**Product brief: compact two-handed hedge shears**

**Who and why**
- For home gardeners who shape box hedges, potted shrubs and topiary. Full-size shears are too long and tiring for this close work.
- Two blades, two handles, short strokes.

**Cutting**
- Leaves and green shoots up to 6 mm thick.
- At least 130 mm of cut in one stroke.
- Blade pressure can be set by hand. The blades come apart for sharpening without tools.

**Handling**
- Room for a gloved hand 100 mm wide on each side. The gripping surfaces stay at least 75 mm apart when shut.
- At least 25 mm of finger room between the middle of each grip and the plane of cut.
- Closing the empty shears takes no more than 25 N a hand.
- The blades reopen by themselves by at least 20 degrees.
- They lock shut for storage. One thumb releases them with 10 N or less, and a 40 N knock does no damage.

**Size, mass and strength**
- Locked shut, they fit a shop display space of 500 x 200 x 100 mm.
- No more than 700 g.
- Normal work takes up to 100 N a hand. A forced squeeze of 200 N a hand must leave no permanent bend.

**Environment**
- Rain, sap, sun and winters in a shed. Occasional oiling is acceptable.

**Business**
- 50,000 a year.
- Factory cost no more than €8, for a shelf price near €30.

**Our shop**
- We make garden hand tools.
- Final assembly is by hand with screwdrivers; there is no riveting or pressing station.
- We can't bend or straighten steel once it is hardened.

**Design reasoning**

**What the brief asks of the structure**

I design for 250 N a hand, a quarter above the forced squeeze. With mid-grip about 190 mm from the pivot, that is 250 x 0.19 = 48 N·m on each lever. A 6 mm shoot fits between the open edges from about 53 mm out. There the blade pushes with 250 x 190 / 53 = 900 N, and the pivot carries that plus the hand, about 1,150 N.

**Design decisions**

1. **Short steel blades on separate handles.** Blade and arm could be one steel blank. With the arm bowed out for the hand, that blank needs about 101 x 452 mm of stainless strip; the blade alone needs 39 x 222 mm, a fifth of the area. One-piece levers would also need two versions, because both arms bend toward the same side while one blade is turned over. Separate blades are identical, so one set of tools makes 100,000 a year. The €8 aim settles this.

2. **Cast aluminium handles.** I estimate that a grip gives 1.2 mm at 250 N in aluminium. In glass-filled nylon, about a twelfth as stiff, the same arm would give some 14 mm. Zinc casts well but is 2.5 times as dense and would break the 700 g limit. So the handles are A380, cored from their hidden sides.

3. **Arms cranked by 20 degrees.** Straight arms would put the knuckles in the plane of cut. Cranked toward the knob's side, the arm's back lies 30 mm above that plane at mid-grip. A 30 degree crank would give more room but make the shears about 113 mm deep, over the 100 mm allowed. At 20 degrees they are about 81 mm deep.

4. **Blades that press on each other.** Each is 3.5 mm thick, with a wide 16.5 degree bevel and a 50 degree final edge. A free blade bows 0.6 mm toward its mate at the tip, so the edges touch where they cross. The bow is rolled in before hardening, since we can't bend afterwards.

5. **Three screws per tang.** M4 screws at 20.8 mm radius, each clamping with about 3.3 kN, hold 3 x 3,300 x 0.25 x 0.0208 = 51 N·m by friction. That is under a tenth above the 48 needed, 0.25 is a guess and the hand's own 250 N comes on top, so it isn't shown that they hold without slip. The recess backs them up: it is turned 0.35 degrees so that the flanks carrying the cut lie on the tang. The pressure on these flanks must be worked out before release.

6. **A bolt, a disc spring and a hand knob.** A rivet needs a station we don't have and can't be undone. A plain lock nut needs a spanner. Here the bolt's hexagon is held in the rear handle, and a 42 mm knob turns a lock nut on its thread. A disc spring under the knob presses with about 155 N, so a little wear doesn't slacken the blades. Washers keyed to the bolt on both sides of the disc keep the turning handle from dragging the knob round.

7. **A coil spring between the shoulders, and a 30 degree opening.** The spring lies 54 mm behind the pivot and pushes with 50 N when shut: 50 x 0.054 = 2.7 N·m. Its pocket floors are 50 mm apart shut and 76 mm apart at 30 degrees, so the 86 mm spring stays compressed. At 45 degrees they would be over 87 mm apart and the spring would be loose. A cast lug in a curved groove therefore stops the opening at 30 degrees.

8. **A closing stop in the metal.** Two cast pads of 5 x 6 mm meet 0.6 degrees past the latched position. At 250 N a hand they carry 250 x 190 / 44.5 = 1,070 N, or 36 MPa. They need no extra part, but the stop is hard.

9. **A latch near the pivot.** A loop over the handle ends would have to bridge about 110 mm. Behind the spring, the latch spans only 25 mm from its screw to a peg on the other handle. The return spring pulls the peg behind a 0.5 mm hook, and squeezing the handles frees it.

**Making the pieces at 50,000 a year**

- **Handles:** die-cast, tumbled and painted with the seats masked. Walls are 2 to 2.6 mm, with 1.5 degrees of draft outside and 2.2 on cores. One slide forms the spring pocket. Only the latch's screw hole is drilled and tapped.
- **Grips:** TPE moulded over the handles. It doesn't bond to the metal, so it fills grooves and ends at steps.
- **Blades:** 420 stainless, blanked, bowed, drilled and tapped while soft, then hardened and ground. Threads and bow must come before hardening.
- **Knob and latch:** injection moulded in glass-filled nylon, as open shells without undercuts. The cap is plain nylon, so that its legs can flex.
- **Pivot bolt:** cold headed, thread rolled, hardened and zinc plated.
- **Keyed washers:** pierced and blanked in one stroke, then zinc plated.
- **Opening spring:** 1.2 mm wire, coiled with closed ends and zinc plated.
- **Bought:** six M4 x 6 blade screws and one M4 x 12 latch screw, all zinc plated and with locking patch; M6 lock nut; disc spring, zinc-flake coated; wave washer of stainless steel.

Nylon and TPE grades are UV-stabilised.

**Assembly**

1. Mould a grip over each handle.
2. Lay each tang in its recess and drive three screws from outside.
3. Push the bolt through the rear half and grease the faces.
4. Set the spring and start the front half on the bolt about 50 degrees open. The pocket floors are then 91 mm apart and the spring is slack. Close the handles until the lug drops into its groove.
5. Add a keyed washer, the disc spring and the second washer.
6. Drop the nut into the knob, snap in the cap and screw the knob on.
7. Fit the wave washer, latch and latch screw.
8. Set the blade tension, try the cut, oil and latch.

**Check against the brief**

| Target | Verdict |
|---|---|
| 6 mm shoots | To be tested; 100 N a hand gives about 360 N at the blade |
| 130 mm of cut | Met: the edges cross at 44 mm when open and run to the tips, about 152 mm |
| Set and strip by hand | To be tested; the knob does both, but must be turned against the lock nut's nylon ring |
| 100 mm hand | Met: about 133 mm along the grip's middle, over 110 on its inner edge |
| 75 mm between grips | Met: about 90 mm at their top ends, 114 at the widest |
| 25 mm finger room | Met at mid-grip, 30 mm |
| Closing, 25 N | To be tested; (2.7 + about 1.1 friction) / 0.19 = 20 N |
| Reopening, 20 degrees | To be tested; estimated 29 greased, 23 dry, 17 when neglected. The last is a miss: the instructions must call for oiling, which the brief allows, or the spring must be stronger |
| Thumb, 10 N | To be tested; 3 to 4 N, but only while the handles are squeezed. The brief speaks of one thumb alone, so it has yet to be agreed if a squeeze is allowed; if not, the hook must change |
| 40 N knock | To be tested; the latch is designed for 50 N |
| 500 x 200 x 100 mm | Met: about 452 x 170 x 81 mm |
| 700 g | Met by estimate: about 630 g, above my own aim of 580 |
| 200 N without permanent bend | To be tested; at 250 N one corner of the rear neck comes close to yield |
| Weather | To be tested; stainless, painted, plated and UV-stabilised parts, except that the lock nut's finish has yet to be specified. Blackened blade screws, a phosphated disc spring and a bare steel latch washer would rust, so the screws are zinc plated, the disc spring is zinc-flake coated and the washer is stainless, at some extra cost. Stainless is less stiff, so the washer gives about 25 x 190 / 206 = 23 N; this force and the weathering of the whole shears are still to be tested |
| €8 | Not costed; served by the single blade design, short stainless blanks and cast-in stops |

**Weak spots still open**

- Above about 70 N a hand the cranked grips start to roll the halves apart. The disc spring then gives 0.1 mm, and up to that much gap can open near the heel, where thick shoots are cut. Normal work reaches 100 N, so unless 6 mm shoots prove to cut cleanly with this gap, the disc spring must be stronger, and closing and reopening worked out again with its added friction. A smaller crank alone won't do: to hold up to 100 N it would take the finger room below 25 mm.
- Finger room shrinks to 8 mm or less at the top end of the grips.
- The return relies on a greased pivot.
- The grip may sink slightly over its deep keys.

design.py (build123d, millimetres) builds the pieces and their assembly, and ends with product, the parts list, where each made piece names the folder of its shop programs. Its other words: bodies: what moves as one, the first standing still; joins: how the copies of a body hold; joints: a tree, each at 0 in the pose drawn; after: joints that move first; holds_by: the pair that keeps a setting, or hand, or load; flexible: thin and springy; stops: copies that meet at the end of a range; springs: their two ends; order: each copy with the way it comes from, and how far; show: about six seconds of the product at work; stands: false if it is held, hung or bolted down; comes_out: pulls right out; bends: pressed aside as the other moves; in_place: wound, tied or threaded where it sits; yearly: how many are made in a year; spec: the ratings, loads, sizes and flows of such a product; turn: leaves its place by turning.

FILE: design.py
"""Compact hedge shears. Each piece has the pivot on Z, the blades along +Y and the shearing plane at z = 0."""
import math
from functools import cache
from itertools import pairwise

from build123d import *


DRAFT, CORE_DRAFT = 1.5, 2.2
OPENING, OVERTRAVEL = 30, 0.6  # degrees from the latched place to each stop
PIVOT_HIGH = 254.4  # above the handles' ends

# Blade
BLADE_T = 3.5
HEEL, TIP, HALF_W = (12.5, 25), (1, 198), 16  # ends of the cutting edge; the back stands HALF_W beside the pivot
TANG = [(-HALF_W, 15, 20), (-20.5, -23.5, 7), (20.5, -23.5, 7), (HALF_W, 15, 4)]  # x, y, corner radius
BLADE = [(*HEEL, 2), (*TIP, 1.9), (-3, TIP[1], 1.9), (-HALF_W, 162, 200), *TANG]
BLADE_BOW = 0.6  # a free blade curves from its heel toward its mate, so far at the tip; shut, they press each other straight with 4 N
EDGE = Vector(TIP) - Vector(HEEL)
BEVEL_START = Vector(HEEL) + EDGE.normalized() * 0.5
BEVELS = (0.45, 16.5), (0, 50)  # height over the edge and angle: the wide bevel, then the edge itself
PIVOT_D, PIVOT_PLAY = 8, 0.14
SCREW_R, SCREW_ANGLES = 20.8, (90, 240, 300)
SCREWS = [Vector(SCREW_R, 0).rotate(Axis.Z, angle) for angle in SCREW_ANGLES]
SCREW_D, SCREW_L, SCREW_HEAD, COUNTERBORE = 4, 6, (8, 3.1), 9  # M4, ISO 7045
SCREW_SEAT = SCREW_L + 0.6  # the tip stays short of the shearing plane
TANG_PLAY, TANG_BED = 0.15, 0.35  # the recess is turned by TANG_BED degrees, so that the flanks that carry the cut lie on the tang
LIP_END = 16  # the recess's lips end square here

# Handles, die-cast
HEAD_H, ARM_H, ARM_BACK = 10, 10, 7  # from the widest line to the face, and to an arm's back
HEAD_FACE = 0.3  # the heads' inner faces stand back from the shearing plane
WALL, SIDE_WALL, RIB, SKIN, RIM = 2, 2.6, 1.2, 2.5, 1.2  # a rib at its tip; RIM is the rounding of a cored back
CRANK, CRANK_Y, CRANK_R = 20, -62, 80  # the arms bend toward the knob's side behind the spring
BOW_R, BOW_APEX = 295, (71, -208)  # centre line of an arm
NOSE_R, NOSE_Y = 21, 7
SHOULDER = [  # outer edge, inner edge, height of the back, width of the face's outer and inner flank and of the back's flanks
    ((NOSE_R, NOSE_Y), (-NOSE_R, NOSE_Y), HEAD_H, 6, 6, 6),
    ((21.1, 4), (-21.1, 4), HEAD_H, 6, 6, 6),
    ((21.4, -1), (-21.4, -1), HEAD_H, 6, 6, 6),
    ((22.3, -8), (-22.3, -8), HEAD_H, 6, 6, 5.5),
    ((24, -15.5), (-23.5, -16.5), HEAD_H, 6, 6, 4.5),
    ((26.5, -22.5), (-25.3, -28), HEAD_H, 6, 6, 3.5),
    ((29, -29), (-24, -41.5), HEAD_H, 6, 5, 2.2),
    ((32, -35.5), (-15, -54.5), 9, 6, 4, 1.5),
    ((36, -42.5), (0, -63), 8, 6.5, 3.5, RIM),
    ((42, -52.5), (14, -68.8), ARM_BACK, 7.5, 5, RIM),
    ((49, -65), (25.5, -78.5), ARM_BACK, 9.5, 8.5, RIM),
    ((56, -79.5), (33.5, -90.5), ARM_BACK, 11, 11, RIM),
]
ARM = [(21.5, 25.5, RIM), (18.5, 26.5, RIM), (15.5, 27, 2), (12.5, 27.5, 6), (9.5, 27.8, 9), (6.5, 28, 10), (3.5, 28, 10), (0.5, 28, 10),
       (-2, 27.8, 10), (-4, 27.5, 10), (-5.2, 27.3, 10)]  # angle on the bow, width, width of the back's flanks
ARM_W = max(width for _, width, _ in ARM)
BUTT_AT, BUTT_W, BUTT_L = -6.1, 27, 15
GRIP_TOP, GRIP_END = (17.8, 45), (-6.6, -12)  # lines across the arm: angle on the bow, slant
GRIP_SAG, REACH = (0.8, 1.3), 28  # degrees on the bow by which these lines curve up, REACH to each side
ARM_RIBS = [(26, 31), (22, 37)]
GROOVE_W, GROOVES = 4.3, [(-6.4, 16.5, -5.8, 3), (0, 17.2, -6, 5.5), (6.4, 17.9, -6, 3)]  # across, from, to, floor
BUTT_POCKET = [(0.35, 9.5), (0.35, -9.5), (1.55, -5), (1.55, 7)]  # degrees past the grip, across
GATE = (15, 1.8)  # the metal comes in at a flat land on the outer edge, under the grip
LAP_ANGLE, LAP_Y, LAP_GAP, SEAM = 40, -41, 1.5, 0.6  # each head ends on a slant, clear of the other handle's shoulder
PIVOT_BOSS, SCREW_BOSS, NOSE_RIBS = 22, 13, (40, 140)
NECK_POCKET = [(-2.5, -26), (-2.5, -33), (8, -33.5), (17, -26)]  # leaves the neck solid at both ends of the lap
STOP_Y, STOP_PAD = -44.5, (2, 5, 6)  # closing stop
WINDOW_D, SPRING_Y, EDGE_BREAK = 13, -54, 0.7  # the edges of window and seam are broken
POCKET_D, POCKET_DEPTH = 9.3, 25  # spring pockets
LUG_W, LUG_H, LUG_R, LUG_AT, LUG_ARC, LUG_PLAY = 5, 3.5, 29.8, 285, 6, 0.3  # opening stop
PIVOT_SEAT = 6  # of the bolt's head in one handle, and of the washers in the other

# Spring
SPRING_D, SPRING_WIRE, SPRING_COILS = 9, 1.2, 32
SPRING_FREE = 86  # it pushes with 50 N shut and 10 N open, and is short enough not to bulge out between the open handles

# Pivot bolt, nut and washers, M6 x 1
BOLT_L, BOLT_SHOULDER, BOLT_CONE, BOLT_THREAD, BOLT_AF, BOLT_HEAD_H = 27, 15.5, 2, 9, 13, 4
THREAD_D, THREAD_BLANK, SHOULDER_R = 6, 5.35, (PIVOT_D - PIVOT_PLAY) / 2
BOLT_HEAD = [(0, -BOLT_HEAD_H), (6.3, -BOLT_HEAD_H), (7.6, 0.7 - BOLT_HEAD_H), (7.6, 0), (SHOULDER_R + 0.2, 0)]  # radius, height
BOLT_SHANK = [(SHOULDER_R, 0.2), (SHOULDER_R, BOLT_SHOULDER), (THREAD_BLANK / 2, BOLT_SHOULDER + BOLT_CONE), (THREAD_BLANK / 2, BOLT_L), (0, BOLT_L)]
FLATS_AF, FLATS_FROM, KEY_PLAY = 6.2, 11, 0.15  # two flats beyond the blades keep the washers, and so the knob, from turning with the handle
NUT_AF, WASHER_OD, WASHER_T = 10, 17, 1.5
DISC_OD, DISC_ID, DISC_T, DISC_H = 16, 8.2, 0.4, 0.5  # 0.9 high when free; it presses with 155 N, and lies flat once a hard cut has lifted it by 0.1
DISC_Z = PIVOT_SEAT + WASHER_T
HEX_PLAY = 0.3  # across the flats, in the pockets of bolt head and nut

# Knob and cap
KNOB_R, LOBE_R, SCALLOP_R = 21, 9, 10
KNOB_RIM, LOBE_TOP, KNOB_TOP, KNOB_WALL = 11.5, 18.5, 26.5, 2
HUB_D, HUB_Z = 16, DISC_Z + DISC_H + WASHER_T
NUT_Z, CATCH_Z = 13, 19
CAP_D, CAP_T, CAP_PLAY = 23.4, 1.6, 0.1
BARB, BARB_Z = 0.5, CATCH_Z - 0.3

# Latch
LATCH_AT = (12.5, -78.3)  # its screw; the keeper stands opposite
LATCH_SPAN, LATCH_R, LATCH_ROOF, LATCH_BELLY = 2 * LATCH_AT[0], 7, 23.5, 13  # roof and belly are slopes
LATCH_Z, LATCH_H, LATCH_WALL, LATCH_SEAT, LATCH_SWING = 4.6, 6, 2, 4, 45
PAD_AT, PAD_RADII = (-19.3, -0.5), (9.8, 5.2, 2.8)  # thumb pad
LATCH_SCREW_L, POST_D, POST_PLAY, COLLAR_D, COLLAR_H = 12, 6.4, 0.2, 8, 1  # the M4 screw is tight on a post, whose collar centres the washer
WAVE_ID, WAVE_OD, WAVE_T, WAVE_H = 8.2, 14, 0.15, 0.6  # under the latch; pressed down from a free height of 1.1, it gives about 23 N
SHELF, SHELF_Z, SHELF_T = [(-2, -61, 1), (-2, -84, 1), (17, -84, 5), (20, -67, 1)], LATCH_Z - WAVE_H, 4.2  # under the latch
KEEPER_D, KEEPER_H, KEEPER_PLAY, HOOK = 6, 4.1, 1.4, 0.5  # the play lets the handles close on to their stop, and so frees the hook
PIN_D, PIN_H, BOSS_D, BOSS_END = 3, 2.8, 9, -4  # stop pin and screw boss of the latch
PIN_R = (LATCH_R - LATCH_WALL - PIN_D / 2) / math.sin(math.radians(LATCH_SWING - LATCH_ROOF))  # where the open latch's wall meets its stop pin


def tan(degrees):
    return math.tan(math.radians(degrees))


def rise(y):
    """Height of an arm's middle above the shearing plane."""
    run = max(CRANK_Y - y, 0)
    bend = min(run, CRANK_R * math.sin(math.radians(CRANK)))
    return CRANK_R - math.sqrt(CRANK_R**2 - bend**2) + (run - bend) * tan(CRANK)


def lifted(place):
    return Vector(place.X, place.Y, rise(place.Y))


def bow(angle, slant, across):
    """A place beside the arm's centre line."""
    return Vector(BOW_APEX) - (BOW_R, 0) + Vector(BOW_R, 0).rotate(Axis.Z, angle) + Vector(across, 0).rotate(Axis.Z, slant)


def stretch(start, end, margin=0):
    """Corners of the stretch of arm between two lines across it."""
    back = math.degrees(margin / BOW_R)
    start, end = (start[0] - back, start[1]), (end[0] + back, end[1])
    return [bow(*start, REACH), bow(*start, -20), bow(*end, -20), bow(*end, REACH)]


def rows(inset):
    """The handle's sections from the nose to the butt, less inset all round."""
    found = []
    for outer, inner, low, *flanks in SHOULDER:
        step = (Vector(inner) - Vector(outer)).normalized() * inset
        found.append((Vector(outer) + step, Vector(inner) - step, HEAD_H - inset, low - inset, *(max(f - inset, RIM) for f in flanks)))
    ovals = [(angle, width / 2 - inset, max(flank - inset, RIM), 1) for angle, width, flank in ARM]
    for t in map(math.radians, (0, 15, 30, 45, 60, 73, 85)):
        ovals.append((BUTT_AT - math.degrees((BUTT_L - inset) * math.sin(t) / BOW_R), BUTT_W / 2 - inset, ovals[-1][2], math.cos(t)))
    return found + [(bow(angle, angle, half * k), bow(angle, angle, -half * k), *(size * k for size in (ARM_H - inset, ARM_BACK - inset, 0.88 * half, 0.88 * half, flank)))
                    for angle, half, flank, k in ovals]


def section(outer, inner, high, low, outer_flank, inner_flank, back_flank, arch=False):
    """Flat faces between elliptic flanks that lean in from the widest line; an arch runs out through the back."""
    a, b = lifted(outer), lifted(inner)
    across = (b - a) / (inner - outer).length
    lean = across * tan(DRAFT)
    sides = [(Vector(0, 0, high), outer_flank, inner_flank), (Vector(0, 0, -low), back_flank, back_flank)]
    with BuildLine() as outline:
        for up, *widths in sides[:1] if arch else sides:
            flanks = [Bezier(foot, foot + (lean * way * up.length + up) * 0.55, foot + across * way * width * 0.45 + up, foot + across * way * width + up)
                      for foot, way, width in zip((a, b), (1, -1), widths)]
            Line(flanks[0] @ 1, flanks[1] @ 1)
        if arch:
            Polyline(a, a - (lean + (0, 0, 1)) * 14, b + (lean - (0, 0, 1)) * 14, b)
    return Face(outline.wire())


@cache
def body(inset=0, first=0, arch=False):
    """The handle's outer form, or what lies inset below it, from the row first to the butt."""
    with BuildPart() as solid:
        loft([section(*row, arch) for row in rows(inset)[first:]])
    return solid.part


@cache
def grip_room():
    """What a grip takes of its arm: a skin between two drafted steps, and the grooves that key it."""
    with BuildPart() as core:
        add(body(SKIN, len(SHOULDER) - 1))
        for across, start, end, high in GROOVES:
            path = [lifted(bow(angle, angle, across)) + (0, 0, high) for angle in (start, (start + end) / 2, end)]
            floor = Plane(path[0], x_dir=(1, 0, 0), z_dir=(0, tan(CRANK), 1))
            with BuildSketch(floor):
                SlotArc(Edge.make_three_point_arc(*map(floor.to_local_coords, path)), GROOVE_W)
            groove = extrude(amount=18, dir=(0, 0, -1), taper=-CORE_DRAFT, mode=Mode.PRIVATE).solid()
            add(groove.fillet(1, groove.edges().filter_by(floor).group_by(Axis(floor.origin, floor.z_dir))[-1]), mode=Mode.SUBTRACT)
        with BuildSketch(Plane(lifted(bow(0, 0, ARM_W / 2 - SKIN + 0.1)), x_dir=(0, -1, tan(CRANK)), z_dir=(-1, 0, 0))):
            SlotOverall(GATE[0] + 0.8, GATE[1] + 0.8)
        extrude(amount=1.2)
    with BuildPart() as room:
        with BuildLine() as middle:
            top, end = (ThreePointArc([lifted(bow(angle + sag * abs(side), slant, REACH * side)) for side in (1, 0, -1)])
                        for (angle, slant), sag in zip((GRIP_TOP, GRIP_END), GRIP_SAG))
            Line(top @ 0, end @ 0)
            Line(top @ 1, end @ 1)
        extrude(Face(middle.wire()), 15, (0, 0, 1), both=True, taper=-DRAFT)
        add(core, mode=Mode.SUBTRACT)
    return room.part


def bore(at, z, d, depth, draft=0.7):
    """A cored hole from height z that widens toward its mouth."""
    return Solid.make_cone(d / 2, d / 2 + abs(depth) * tan(draft), abs(depth), Plane((*tuple(at)[:2], z), z_dir=(0, 0, depth)))


@cache
def arm():
    """The right arm from nose to butt, with the latch's shelf, cored from behind."""
    ahead, behind, floor = SPRING_Y + POCKET_D / 2 + 1.5, SPRING_Y - POCKET_D / 2 - 1.5, POCKET_DEPTH + RIB  # the walls round the spring
    shoulder = [[(7, ahead), (36, ahead), (23.5, -26.5), (7, -41)],
                [(floor, behind + RIB), (55, behind + RIB), (55, ahead - RIB), (floor, ahead - RIB)],
                [(10, behind), (10, -97), (66, behind)]]
    cells = [[Vector(c) for c in cell] for cell in shoulder]
    cells += [stretch(*pair, RIB / 2) for pair in pairwise([*ARM_RIBS, (GRIP_TOP[0] + 0.3, GRIP_TOP[1])])]
    cells += [[bow(GRIP_END[0] - along, GRIP_END[1], across) for along, across in BUTT_POCKET]]
    with BuildPart() as pockets:  # between the ribs of its back
        backs = [Pos(Z=rise((cell[0].Y + cell[2].Y) / 2) - 13) * rounded([(c.X, c.Y, 2) for c in cell]) for cell in cells]
        extrude([back.face() for back in backs], 28, (0, 0, 1), taper=CORE_DRAFT)
        add(Pos(Z=SIDE_WALL - WALL) * body(SIDE_WALL, 3, arch=True), mode=Mode.INTERSECT)
    with BuildPart() as part:
        add(body())
        revolve(split(section(*rows(0)[0]), Plane.YZ, mode=Mode.PRIVATE).faces(), Axis((0, NOSE_Y, 0), (0, 0, 1)), 180)
        with BuildSketch(Plane.XY.offset(SHELF_Z)):
            add(rounded(SHELF))
        extrude(amount=-SHELF_T, taper=DRAFT)
        add(pockets, mode=Mode.SUBTRACT)
        add([grip_room(), bore((0, SPRING_Y), HEAD_H - EDGE_BREAK, WINDOW_D, 2, 45)], mode=Mode.SUBTRACT)
    return part.part


def rounded(corners):
    """An outline through corners (x, y, radius)."""
    with BuildSketch() as outline:
        Polygon(*[c[:2] for c in corners], align=None)
        for x, y, radius in corners:
            fillet(outline.vertices().sort_by_distance((x, y, 0))[0], radius)
    return outline.sketch


def tang_recess():
    with BuildPart() as recess:
        with BuildSketch(Plane.XY.offset(BLADE_T)):
            add(rounded([(-HALF_W, 32, 1), *TANG, (HALF_W, 32, 1)]))
            offset(amount=TANG_PLAY)
            with Locations((0, LIP_END)):
                Rectangle(2 * NOSE_R, NOSE_R, align=(Align.CENTER, Align.MIN))
        extrude(amount=-BLADE_T - 1, taper=-DRAFT)
    return Rot(Z=-TANG_BED) * recess.part


def spring_pocket(length=POCKET_DEPTH):
    return Pos(POCKET_DEPTH, SPRING_Y) * Rot(Y=-90) * bore((0, 0), 0, POCKET_D, length, 1.2)


@cache
def head_cuts():
    """What is cut from both handles, head on top."""
    slope, face, seam_end = tan(LAP_ANGLE), Plane.XY.offset(HEAD_FACE), (SEAM + 0.5, -90)
    room = [seam_end, (SEAM, LAP_Y - LAP_GAP + SEAM * slope), (40, LAP_Y - LAP_GAP + 40 * slope), (40, 40), (-40, 40), (-40, -90)]  # for the other head
    end = [seam_end, (SEAM, LAP_Y - SEAM * slope), (-40, LAP_Y + 40 * slope), (-40, -90)]  # the head's slanted end, and the seam
    with BuildPart() as cuts:
        for corners, way in ((room, -1), (end, 1)):
            for z, high, taper in ((HEAD_FACE, 15, DRAFT), (way * (HEAD_H - EDGE_BREAK), 2, 45)):  # the wall, then its broken edge
                with BuildSketch(Plane.XY.offset(z)):
                    Polygon(*corners, align=None)
                extrude(amount=way * high, taper=-taper)
            if corners is room:
                fillet(cuts.edges().sort_by_distance((20, LAP_Y + 20 * slope, HEAD_FACE))[0], 1)  # at the neck's root
        with Locations(Rot(Z=OVERTRAVEL / 2) * Pos(1, STOP_Y)):  # the pad of the closing stop stays
            Box(*STOP_PAD, mode=Mode.SUBTRACT)
        with BuildSketch(face):
            with Locations((0, SPRING_Y)):
                Circle(WINDOW_D / 2)
        extrude(amount=12, both=True, taper=-DRAFT)
        add([spring_pocket(), tang_recess(), bore((0, 0), 0, PIVOT_D + 0.3, 12)])
        with BuildSketch(face):  # coring over and behind the tang
            add(rounded([(-HALF_W + 7, 22, 4), *TANG, (HALF_W - 7, 22, 4)]))
            offset(amount=-0.6)
            Circle(PIVOT_BOSS / 2, mode=Mode.SUBTRACT)
            with Locations(*SCREWS):
                Circle(SCREW_BOSS / 2, mode=Mode.SUBTRACT)
            for angle in SCREW_ANGLES + NOSE_RIBS:
                Rectangle(SCREW_R, WALL, rotation=angle, align=(Align.MIN, Align.CENTER), mode=Mode.SUBTRACT)
            Polygon(*NECK_POCKET, align=None)
            for step in (-1.4, 1.4):  # rounds its corners
                offset(amount=step)
        for pocket in extrude(amount=HEAD_H - WALL - HEAD_FACE, taper=CORE_DRAFT, mode=Mode.PRIVATE).solids():
            add(pocket.fillet(0.8, pocket.edges().group_by(Axis.Z)[-1]))
        for at in SCREWS:
            add([bore(at, 0, SCREW_D + 0.2, 8), bore(at, SCREW_SEAT, COUNTERBORE, 6, CORE_DRAFT)])
    return cuts.part


def make_front_handle(tapped=True):
    shelf = Plane((*LATCH_AT, SHELF_Z))
    with BuildPart() as part:
        add(arm())
        add(head_cuts(), mode=Mode.SUBTRACT)
        with BuildSketch(shelf):  # stop pin of the latch
            with Locations((-PIN_R, 0)):
                Circle(PIN_D / 2)
        extrude(amount=PIN_H)
        for d, high in ((POST_D, WAVE_H + LATCH_SEAT), (COLLAR_D, COLLAR_H), (WAVE_OD, -SHELF_T), (BOSS_D, BOSS_END - SHELF_Z)):  # the latch's post, collar, seat and boss
            with BuildSketch(shelf):
                Circle(d / 2)
            extrude(amount=high, taper=0.7 if high > 0 else DRAFT)
        add([bore(LATCH_AT, SHELF_Z, SCREW_D + 0.2, 6), bore((0, 0), PIVOT_SEAT, WASHER_OD + 0.6, 5, CORE_DRAFT)], mode=Mode.SUBTRACT)
        if tapped:
            with Locations(shelf):
                Hole(SCREW_D / 2, SHELF_Z - BOSS_END)  # M4
        with BuildSketch(Plane.XY.offset(HEAD_FACE)):  # groove of the opening stop
            start, end = LUG_AT - OPENING + math.degrees(LUG_PLAY / LUG_R), LUG_AT + LUG_ARC + OVERTRAVEL
            SlotArc(CenterArc((0, 0), LUG_R, start, end - start), LUG_W + 2 * LUG_PLAY)
        extrude(amount=LUG_H, taper=DRAFT, mode=Mode.SUBTRACT)
    return part.part


def make_rear_handle():
    """Drawn turned over, head on top."""
    lug = CenterArc((0, 0), LUG_R, 180 - LUG_AT, -LUG_ARC)
    with BuildPart() as part:
        add(arm().mirror(Plane.XY))
        add(head_cuts(), mode=Mode.SUBTRACT)
        with BuildSketch(Plane.XY.offset(PIVOT_SEAT)):  # keeps the bolt's hexagon from turning
            RegularPolygon((BOLT_AF + HEX_PLAY) / 2, 6, major_radius=False)
        extrude(amount=5, taper=-DRAFT, mode=Mode.SUBTRACT)
        with BuildSketch(Plane.XY.offset(HEAD_FACE)):  # lug of the opening stop
            SlotArc(lug, LUG_W)
        extrude(amount=-LUG_H, taper=DRAFT)
        with BuildSketch(Plane.XY.offset(-SHELF_Z)):  # keeper
            with Locations(LATCH_AT):
                Circle(KEEPER_D / 2)
        extrude(amount=-KEEPER_H, taper=DRAFT)
        add(bore(lug @ 0.5, WALL + HEAD_FACE, 3.5, 8, CORE_DRAFT), mode=Mode.SUBTRACT)  # cored under the lug
    return part.part


@cache
def make_right_grip():
    with BuildPart() as grip:
        add(body())
        add(grip_room(), mode=Mode.INTERSECT)
    return grip.part


def make_left_grip():
    """Drawn turned over, like its handle."""
    return mirror(make_right_grip(), Plane.XY)


def make_blade():
    """As it lies in the shut shears, where its mate presses the bow out of it."""
    with BuildPart() as blade:
        with BuildSketch():
            add(rounded(BLADE))
            Circle(PIVOT_D / 2, mode=Mode.SUBTRACT)
            with Locations(*SCREWS):
                Circle(SCREW_D / 2, mode=Mode.SUBTRACT)  # tapped M4
        extrude(amount=BLADE_T)
        for z, angle in BEVELS:
            with BuildSketch(Plane(BEVEL_START, x_dir=EDGE.rotate(Axis.Z, 90), z_dir=EDGE)):
                Polygon((-1, z - tan(angle)), (15, z + 15 * tan(angle)), (-1, 20), align=None)
            extrude(amount=EDGE.length + 5, mode=Mode.SUBTRACT)
    return blade.part


def make_pivot_bolt():
    """Its origin lies under the head."""
    with BuildPart() as bolt:
        with BuildSketch(Plane.XZ):
            Polygon(*BOLT_HEAD, *BOLT_SHANK, align=None)
            with Locations((0, BOLT_L)):
                Rectangle(THREAD_D / 2, BOLT_THREAD, align=(Align.MIN, Align.MAX))
        revolve()
        with BuildSketch():
            RegularPolygon(BOLT_AF / 2, 6, major_radius=False)
        extrude(amount=BOLT_L, both=True, mode=Mode.INTERSECT)
        with BuildSketch(Plane.XY.offset(FLATS_FROM)):
            Circle(PIVOT_D)
            Rectangle(FLATS_AF, PIVOT_D, mode=Mode.SUBTRACT)
        extrude(amount=BOLT_L, mode=Mode.SUBTRACT)
    return bolt.part


def dome(drop=0):
    """The knob's crown, as a solid to cut it to."""
    flat, skirt = (CAP_D / 2 + 0.8, KNOB_TOP - drop), (KNOB_R + 1, LOBE_TOP - 1.5 - drop)
    with BuildPart() as solid:
        with BuildSketch(Plane.XZ):
            with BuildLine():
                Polyline(skirt, (skirt[0], 0), (0, 0), (0, flat[1]), flat)
                RadiusArc(flat, skirt, 16)
            make_face()
        revolve()
    return solid.part

def make_knob():
    with BuildSketch(Plane.XY.offset(KNOB_RIM)) as lobes:
        Circle(LOBE_R)
        with PolarLocations(KNOB_R - LOBE_R, 4):
            Circle(LOBE_R)
        fillet([v for v in lobes.vertices() if abs(abs(v.X) - abs(v.Y)) < 0.01], SCALLOP_R)
    with BuildPart() as hollow:  # leaves a hub on four ribs
        extrude(offset(lobes.sketch, -KNOB_WALL, mode=Mode.PRIVATE), CATCH_Z - KNOB_RIM, taper=3)
        with BuildSketch(Plane.XY.offset(CATCH_Z - 3)):
            for lobe in range(0, 360, 90):
                SlotArc(CenterArc((0, 0), 15.2, lobe - 13, 26), 3.6)
        extrude(amount=8, taper=DRAFT)
        add(dome(2.4), mode=Mode.INTERSECT)
        with BuildSketch(Plane.XY.offset(CATCH_Z)):
            Circle(HUB_D / 2)
            with PolarLocations(0, 2, 45, 180):
                Rectangle(2 * KNOB_R, 2.2)
        extrude(amount=KNOB_RIM - CATCH_Z, taper=1, mode=Mode.SUBTRACT)
    with BuildPart() as knob:
        extrude(lobes.sketch, KNOB_TOP - KNOB_RIM + 1, taper=3)
        add(dome(), mode=Mode.INTERSECT)
        fillet([e for e in knob.edges() if all(KNOB_RIM + 1 < (e @ end).Z < KNOB_TOP - 0.1 for end in (0, 1))], 1)  # round the crown
        add([hollow.part, bore((0, 0), CATCH_Z, CAP_D + 2 * CAP_PLAY, 10)], mode=Mode.SUBTRACT)
        with BuildSketch(Plane.XY.offset(CATCH_Z)):  # the cap rests on the hub
            Circle(HUB_D / 2)
        extrude(amount=KNOB_TOP - CAP_T - CATCH_Z, taper=1)
        with BuildSketch(Plane.XY.offset(KNOB_RIM)):  # bears on the upper washer
            Circle(HUB_D / 2 - 1)
        extrude(amount=HUB_Z - KNOB_RIM)
        with BuildSketch(Plane.XY.offset(NUT_Z)):  # takes an M6 nut, ISO 7040
            RegularPolygon((NUT_AF + HEX_PLAY) / 2, 6, major_radius=False)
        extrude(amount=KNOB_TOP - NUT_Z, taper=-1, mode=Mode.SUBTRACT)
        add(bore((0, 0), NUT_Z, THREAD_D + 0.4, HUB_Z - NUT_Z, 18), mode=Mode.SUBTRACT)  # clears the bolt's cone
    return knob.part


def cap_gaps():
    """Leaves four barbed legs of the cap's skirt."""
    with BuildPart() as gaps:
        with BuildSketch(Plane.XY.offset(KNOB_TOP - CAP_T)):
            with PolarLocations(0, 2, 45, 180):
                Rectangle(CAP_D + 4, 12.4)
        extrude(amount=-10, taper=-3)
    return gaps.part


def make_knob_cap():
    r, under = CAP_D / 2, KNOB_TOP - CAP_T
    with BuildPart() as cap:
        with BuildSketch(Plane.XZ):
            Polygon((0, under), (r - 1.15, under), (r - 1, BARB_Z - 2), (r - 0.2, BARB_Z - 2), (r + BARB, BARB_Z - 0.4), (r + BARB, BARB_Z), (r, BARB_Z),
                    (r - 0.1, KNOB_TOP), (0, KNOB_TOP), align=None)
        revolve()
        add(cap_gaps(), mode=Mode.SUBTRACT)
    return cap.part


def latch_outline(inset=0):
    sweep = 180 - LATCH_ROOF - LATCH_BELLY
    with BuildSketch() as outline:
        with BuildLine():
            right = CenterArc((0, 0), LATCH_R - inset, LATCH_BELLY - 90, sweep)
            left = CenterArc((-LATCH_SPAN, 0), LATCH_R - inset, 90 + LATCH_ROOF, sweep)
            run = (right @ 1).X + LATCH_SPAN / 2
            Polyline(right @ 1, right @ 1 + (-run, run * tan(LATCH_ROOF)), left @ 0)
            TangentArc(left @ 1, right @ 0, tangent=left % 1)
        make_face()
        fillet(outline.vertices().sort_by(Axis.Y)[-1], 4 - inset)
    return outline.sketch


def keeper_slot():
    """The spring pulls the keeper into a notch at its end, behind a hook that only a squeeze frees."""
    with BuildPart() as slot:
        with BuildSketch() as outline:
            with BuildLine():
                outer, inner = (CenterArc((0, 0), radius, 150, 30) for radius in (LATCH_SPAN - HOOK, LATCH_SPAN - KEEPER_PLAY))
                Line(outer @ 0, inner @ 0)
                Line(outer @ 1, inner @ 1)
            make_face()
            offset(amount=KEEPER_D / 2 + 0.05)
            with Locations((HOOK - LATCH_SPAN, 0)):
                SlotCenterToCenter(2 * HOOK, KEEPER_D + 0.1)
        extrude(amount=LATCH_H - LATCH_WALL, taper=DRAFT)
    return slot.part


def make_latch():
    """Its origin lies on the screw's axis, in the underside."""
    pad = Pos(*PAD_AT, LATCH_H - 1) * scale(Rot(Y=90) * Sphere(1), PAD_RADII)
    with BuildPart() as latch:
        with BuildSketch():
            add(latch_outline())
        extrude(amount=LATCH_H, taper=3)
        fillet(latch.edges().group_by(Axis.Z)[-1], 1.2)
        add(pad)
        with BuildSketch():  # hollow underside
            add(latch_outline(LATCH_WALL))
            Circle(LATCH_SPAN - KEEPER_D / 2 - KEEPER_PLAY - 1.4, mode=Mode.INTERSECT)
            Circle(WAVE_OD / 2 - 0.2, mode=Mode.SUBTRACT)
        extrude(amount=LATCH_H - LATCH_WALL, taper=DRAFT, mode=Mode.SUBTRACT)
        add([keeper_slot(), bore((0, 0), LATCH_SEAT, POST_D + POST_PLAY, -LATCH_H), bore((0, 0), LATCH_SEAT, COUNTERBORE, 4),
             bore((0, 0), COLLAR_H, COLLAR_D + 2 * POST_PLAY, -LATCH_H)], mode=Mode.SUBTRACT)
    return latch.part


def make_spring():
    """The room that the coil takes between the shut handles."""
    with BuildPart() as spring:
        with BuildSketch():
            Circle(SPRING_D / 2)
            Circle(SPRING_D / 2 - SPRING_WIRE, mode=Mode.SUBTRACT)
        extrude(amount=2 * POCKET_DEPTH)
    return spring.part


def make_pan_screw(length):
    d, (head_d, head_h), point = SCREW_D, SCREW_HEAD, 0.45
    with BuildPart() as screw:
        with BuildSketch(Plane.XZ):
            with BuildLine():
                Polyline((head_d / 2, 0.45 * head_h), (head_d / 2, 0), (d / 2, 0), (d / 2, point - length), (d / 2 - point, -length),
                         (0, -length), (0, head_h), (0.3 * head_d, head_h))
                RadiusArc((0.3 * head_d, head_h), (head_d / 2, 0.45 * head_h), 0.3 * head_d)
            make_face()
        revolve()
        with BuildSketch(Plane.XY.offset(head_h)):  # cross recess
            Rectangle(d, d / 4)
            Rectangle(d / 4, d)
        extrude(amount=-d / 2, taper=8, mode=Mode.SUBTRACT)
    return screw.part


def make_lock_nut():
    with BuildPart() as nut:
        with BuildSketch():
            RegularPolygon(NUT_AF / 2, 6, major_radius=False)
        extrude(amount=5.2)
        with Locations((0, 0, 5.2)):
            Cone(4.7, 4, 1.8, align=(Align.CENTER, Align.CENTER, Align.MIN))
        Hole(THREAD_D / 2)
    return nut.part


def make_keyed_washer():
    """Its hole fits the bolt's flats."""
    with BuildPart() as washer:
        with BuildSketch():
            Circle(PIVOT_D / 2)
            Rectangle(FLATS_AF + KEY_PLAY, PIVOT_D + 1, mode=Mode.INTERSECT)
        Cylinder(WASHER_OD / 2, WASHER_T, align=(Align.CENTER, Align.CENTER, Align.MIN))
        extrude(amount=WASHER_T, mode=Mode.SUBTRACT)
    return washer.part


def make_disc_spring():
    with BuildPart() as disc:
        with BuildSketch(Plane.XZ):
            Polygon((DISC_OD / 2, 0), (DISC_OD / 2, DISC_T), (DISC_ID / 2, DISC_H), (DISC_ID / 2, DISC_H - DISC_T), align=None)
        revolve()
    return disc.part


def make_wave_washer():
    turns, wave = [math.radians(a) for a in range(0, 360, 10)], (WAVE_H - WAVE_T) / 2
    rims = [Edge.make_spline([(d / 2 * math.cos(a), d / 2 * math.sin(a), wave + wave * math.cos(3 * a)) for a in turns], periodic=True) for d in (WAVE_ID, WAVE_OD)]
    with BuildPart() as washer:
        extrude(Face.make_surface_from_curves(*rims), amount=WAVE_T, dir=(0, 0, 1))
    return washer.part


FRONT = Pos(Z=PIVOT_HIGH) * Rot(X=90)  # blades up, knob toward -y
REAR = FRONT * Rot(Y=180)
LATCH = FRONT * Pos(*LATCH_AT, LATCH_Z)

if __name__ == "__main__":
    blade, blade_screw = make_blade(), make_pan_screw(SCREW_L)
    assembly = Compound(children=[
        REAR * make_rear_handle(),  # Rear handle-1
        REAR * make_left_grip(),  # Left grip-1
        REAR * blade,  # Blade-1
        FRONT * make_front_handle(),  # Front handle-1
        FRONT * make_right_grip(),  # Right grip-1
        FRONT * blade,  # Blade-2
        *[side * Pos(at.X, at.Y, SCREW_SEAT) * blade_screw for side in (REAR, FRONT) for at in SCREWS],  # Blade screw
        FRONT * Pos(Z=-PIVOT_SEAT) * make_pivot_bolt(),  # Pivot bolt-1
        *[FRONT * Pos(Z=z) * make_keyed_washer() for z in (PIVOT_SEAT, DISC_Z + DISC_H)],  # Keyed washer
        FRONT * Pos(Z=DISC_Z) * make_disc_spring(),  # Disc spring-1
        FRONT * make_knob(),  # Knob-1
        FRONT * Pos(Z=NUT_Z) * make_lock_nut(),  # Lock nut-1
        FRONT * make_knob_cap(),  # Knob cap-1
        FRONT * Pos(-POCKET_DEPTH, SPRING_Y) * Rot(Y=90) * make_spring(),  # Spring-1
        LATCH * make_latch(),  # Latch-1
        LATCH * Pos(Z=-WAVE_H) * make_wave_washer(),  # Latch washer-1
        LATCH * Pos(Z=LATCH_SEAT) * Rot(Z=20) * make_pan_screw(LATCH_SCREW_L),  # Latch screw-1
    ])


def spot(x, y, z=0):
    return list((FRONT * Pos(x, y, z)).position)


AXIS, BACK = [0, -1, 0], [0, 1, 0]
GREY, GREEN = "#34393b paint", "#7dba32 plastic"
REAR_SCREWS, FRONT_SCREWS = ([f"Blade screw-{k}" for k in copies] for copies in ((1, 2, 3), (4, 5, 6)))
product = {
    "name": "Hedge shears",
    "yearly": 50000,
    "stands": False,
    "pieces": {  # nylons and TPE are UV-stabilised grades
        "Rear handle": {"folder": "rear_handle", "material": "aluminium A380", "finish": GREY},
        "Front handle": {"folder": "front_handle", "material": "aluminium A380", "finish": GREY,
                         "threads": [{"male": False, "d": SCREW_D, "pitch": 0.7, "from": [*LATCH_AT, SHELF_Z], "to": [*LATCH_AT, BOSS_END]}]},
        "Left grip": {"folder": "left_grip", "material": "TPE", "finish": GREEN},
        "Right grip": {"folder": "right_grip", "material": "TPE", "finish": GREEN},
        "Blade": {"folder": "blade", "material": "stainless steel 420", "finish": "stainless steel"},
        "Pivot bolt": {"folder": "pivot_bolt", "material": "bolt steel 23MnB4", "finish": "zinc steel",
                       "threads": [{"male": True, "d": THREAD_D, "pitch": 1, "from": [0, 0, BOLT_L - BOLT_THREAD], "to": [0, 0, BOLT_L]}]},
        "Knob": {"folder": "knob", "material": "PA6-GF30", "finish": GREEN},
        "Knob cap": {"folder": "knob_cap", "material": "PA6", "finish": GREEN},
        "Latch": {"folder": "latch", "material": "PA6-GF30", "finish": GREEN},
        "Spring": {"folder": "spring", "material": "spring steel", "finish": "zinc steel"},
        "Keyed washer": {"folder": "keyed_washer", "material": "steel DC01", "finish": "zinc steel"},
        "Blade screw": {"bought": "ISO7045 M4x6 8.8 with locking patch", "finish": "zinc steel"},
        "Latch screw": {"bought": "ISO7045 M4x12 with locking patch", "finish": "zinc steel"},
        "Lock nut": {"bought": "ISO7040 M6"},
        "Disc spring": {"bought": "disc spring DIN 2093 C, 16 x 8.2 x 0.4, 154 N", "material": "spring steel", "finish": "zinc-flake coated, light grey", "grams": 0.5, "flexible": True},
        "Latch washer": {"bought": "stainless wave spring washer 8 x 14 x 0.15, for 8 mm shaft, 23 N", "material": "stainless steel 1.4310", "finish": "stainless steel", "grams": 0.1, "flexible": True},
    },
    "bodies": {
        "rear": ["Rear handle-1", "Left grip-1", "Blade-1", *REAR_SCREWS, "Pivot bolt-1", "Keyed washer-1", "Disc spring-1", "Keyed washer-2", "Spring-1"],
        "front": ["Front handle-1", "Right grip-1", "Blade-2", *FRONT_SCREWS, "Latch screw-1", "Latch washer-1"],
        "knob": ["Knob-1", "Lock nut-1", "Knob cap-1"],
        "latch": ["Latch-1"],
    },
    "joins": [["Left grip-1", "Rear handle-1", "overmould"], ["Right grip-1", "Front handle-1", "overmould"], ["Knob cap-1", "Knob-1", "snap"]],
    "joints": [
        {"name": "shear", "type": "hinge", "on": "rear", "moves": "front", "at": spot(0, 0), "axis": AXIS, "range": [-OVERTRAVEL, OPENING], "after": {"latch": LATCH_SWING}},
        {"name": "latch", "type": "hinge", "on": "front", "moves": "latch", "at": spot(*LATCH_AT, LATCH_Z), "axis": AXIS, "range": [0, LATCH_SWING],
         "after": {"shear": -OVERTRAVEL}, "holds_by": ["Latch washer-1", "Latch-1"]},
        {"name": "tension", "type": "screw", "on": "rear", "moves": "knob", "at": spot(0, 0, NUT_Z), "axis": AXIS, "pitch": 1, "range": [-360 * (DISC_H - DISC_T), 3240], "comes_out": True,
         "holds_by": ["Lock nut-1", "Pivot bolt-1"]},
    ],
    "stops": [{"joint": "shear", "at": -OVERTRAVEL, "between": ["Front handle-1", "Rear handle-1"]},
              {"joint": "shear", "at": OPENING, "between": ["Front handle-1", "Rear handle-1"]},
              {"joint": "latch", "at": 0, "between": ["Latch-1", "Rear handle-1"]},
              {"joint": "latch", "at": LATCH_SWING, "between": ["Latch-1", "Front handle-1"]}],
    "bends": [["Disc spring-1", "Keyed washer-2"]],
    "springs": [{"copy": "Spring-1", "from": ["rear", spot(-POCKET_DEPTH, SPRING_Y)], "to": ["front", spot(POCKET_DEPTH, SPRING_Y)]}],
    "order": [
        {"put": ["Rear handle-1"]},
        {"put": ["Left grip-1"], "in_place": "poured"},  # each grip is injected round its handle
        {"put": ["Blade-1"], "from": AXIS, "travel": 30},
        {"put": REAR_SCREWS, "from": BACK, "travel": 20},
        {"put": ["Pivot bolt-1"], "from": BACK, "travel": 40},
        {"group": "front half", "steps": [
            {"put": ["Front handle-1"]},
            {"put": ["Right grip-1"], "in_place": "poured"},
            {"put": ["Blade-2"], "from": BACK, "travel": 30},
            {"put": FRONT_SCREWS, "from": AXIS, "travel": 20}]},
        {"put": ["Spring-1"], "from": [1, 0, 0], "travel": 40},  # slack while the front half goes on wide open, and then closes over the lug
        {"put": ["@front half"], "turn": {"at": spot(0, 0), "axis": AXIS, "angle": OPENING - 1}, "from": AXIS, "travel": 50},
        *[{"put": [copy], "from": AXIS, "travel": 25} for copy in ("Keyed washer-1", "Disc spring-1", "Keyed washer-2")],
        {"group": "knob", "steps": [
            {"put": ["Knob-1"]},
            {"put": ["Lock nut-1"], "from": AXIS, "travel": 20},
            {"put": ["Knob cap-1"], "from": AXIS, "travel": 15}]},
        {"put": ["@knob"], "from": AXIS, "travel": 25},
        {"put": ["Latch washer-1"], "from": AXIS, "travel": 15},
        {"put": ["Latch-1"], "from": AXIS, "travel": 20},
        {"put": ["Latch screw-1"], "from": AXIS, "travel": 25},
    ],
    "show": [{"move": {"tension": 90}, "seconds": 0.5}, {"move": {"tension": 0}, "seconds": 0.5},
             {"move": {"shear": -OVERTRAVEL}, "seconds": 0.2}, {"move": {"latch": LATCH_SWING}, "seconds": 0.6},
             *[{"move": {"shear": angle}, "seconds": 0.6} for angle in (OPENING, -OVERTRAVEL) * 3],
             {"move": {"latch": 0}, "seconds": 0.6}, {"move": {"shear": 0}, "seconds": 0.2}],
    "spec": {"size": [170, None, 450], "grams": 580, "loads": [{"joint": "shear", "newtons": 250}, {"joint": "latch", "newtons": 50}]},
}
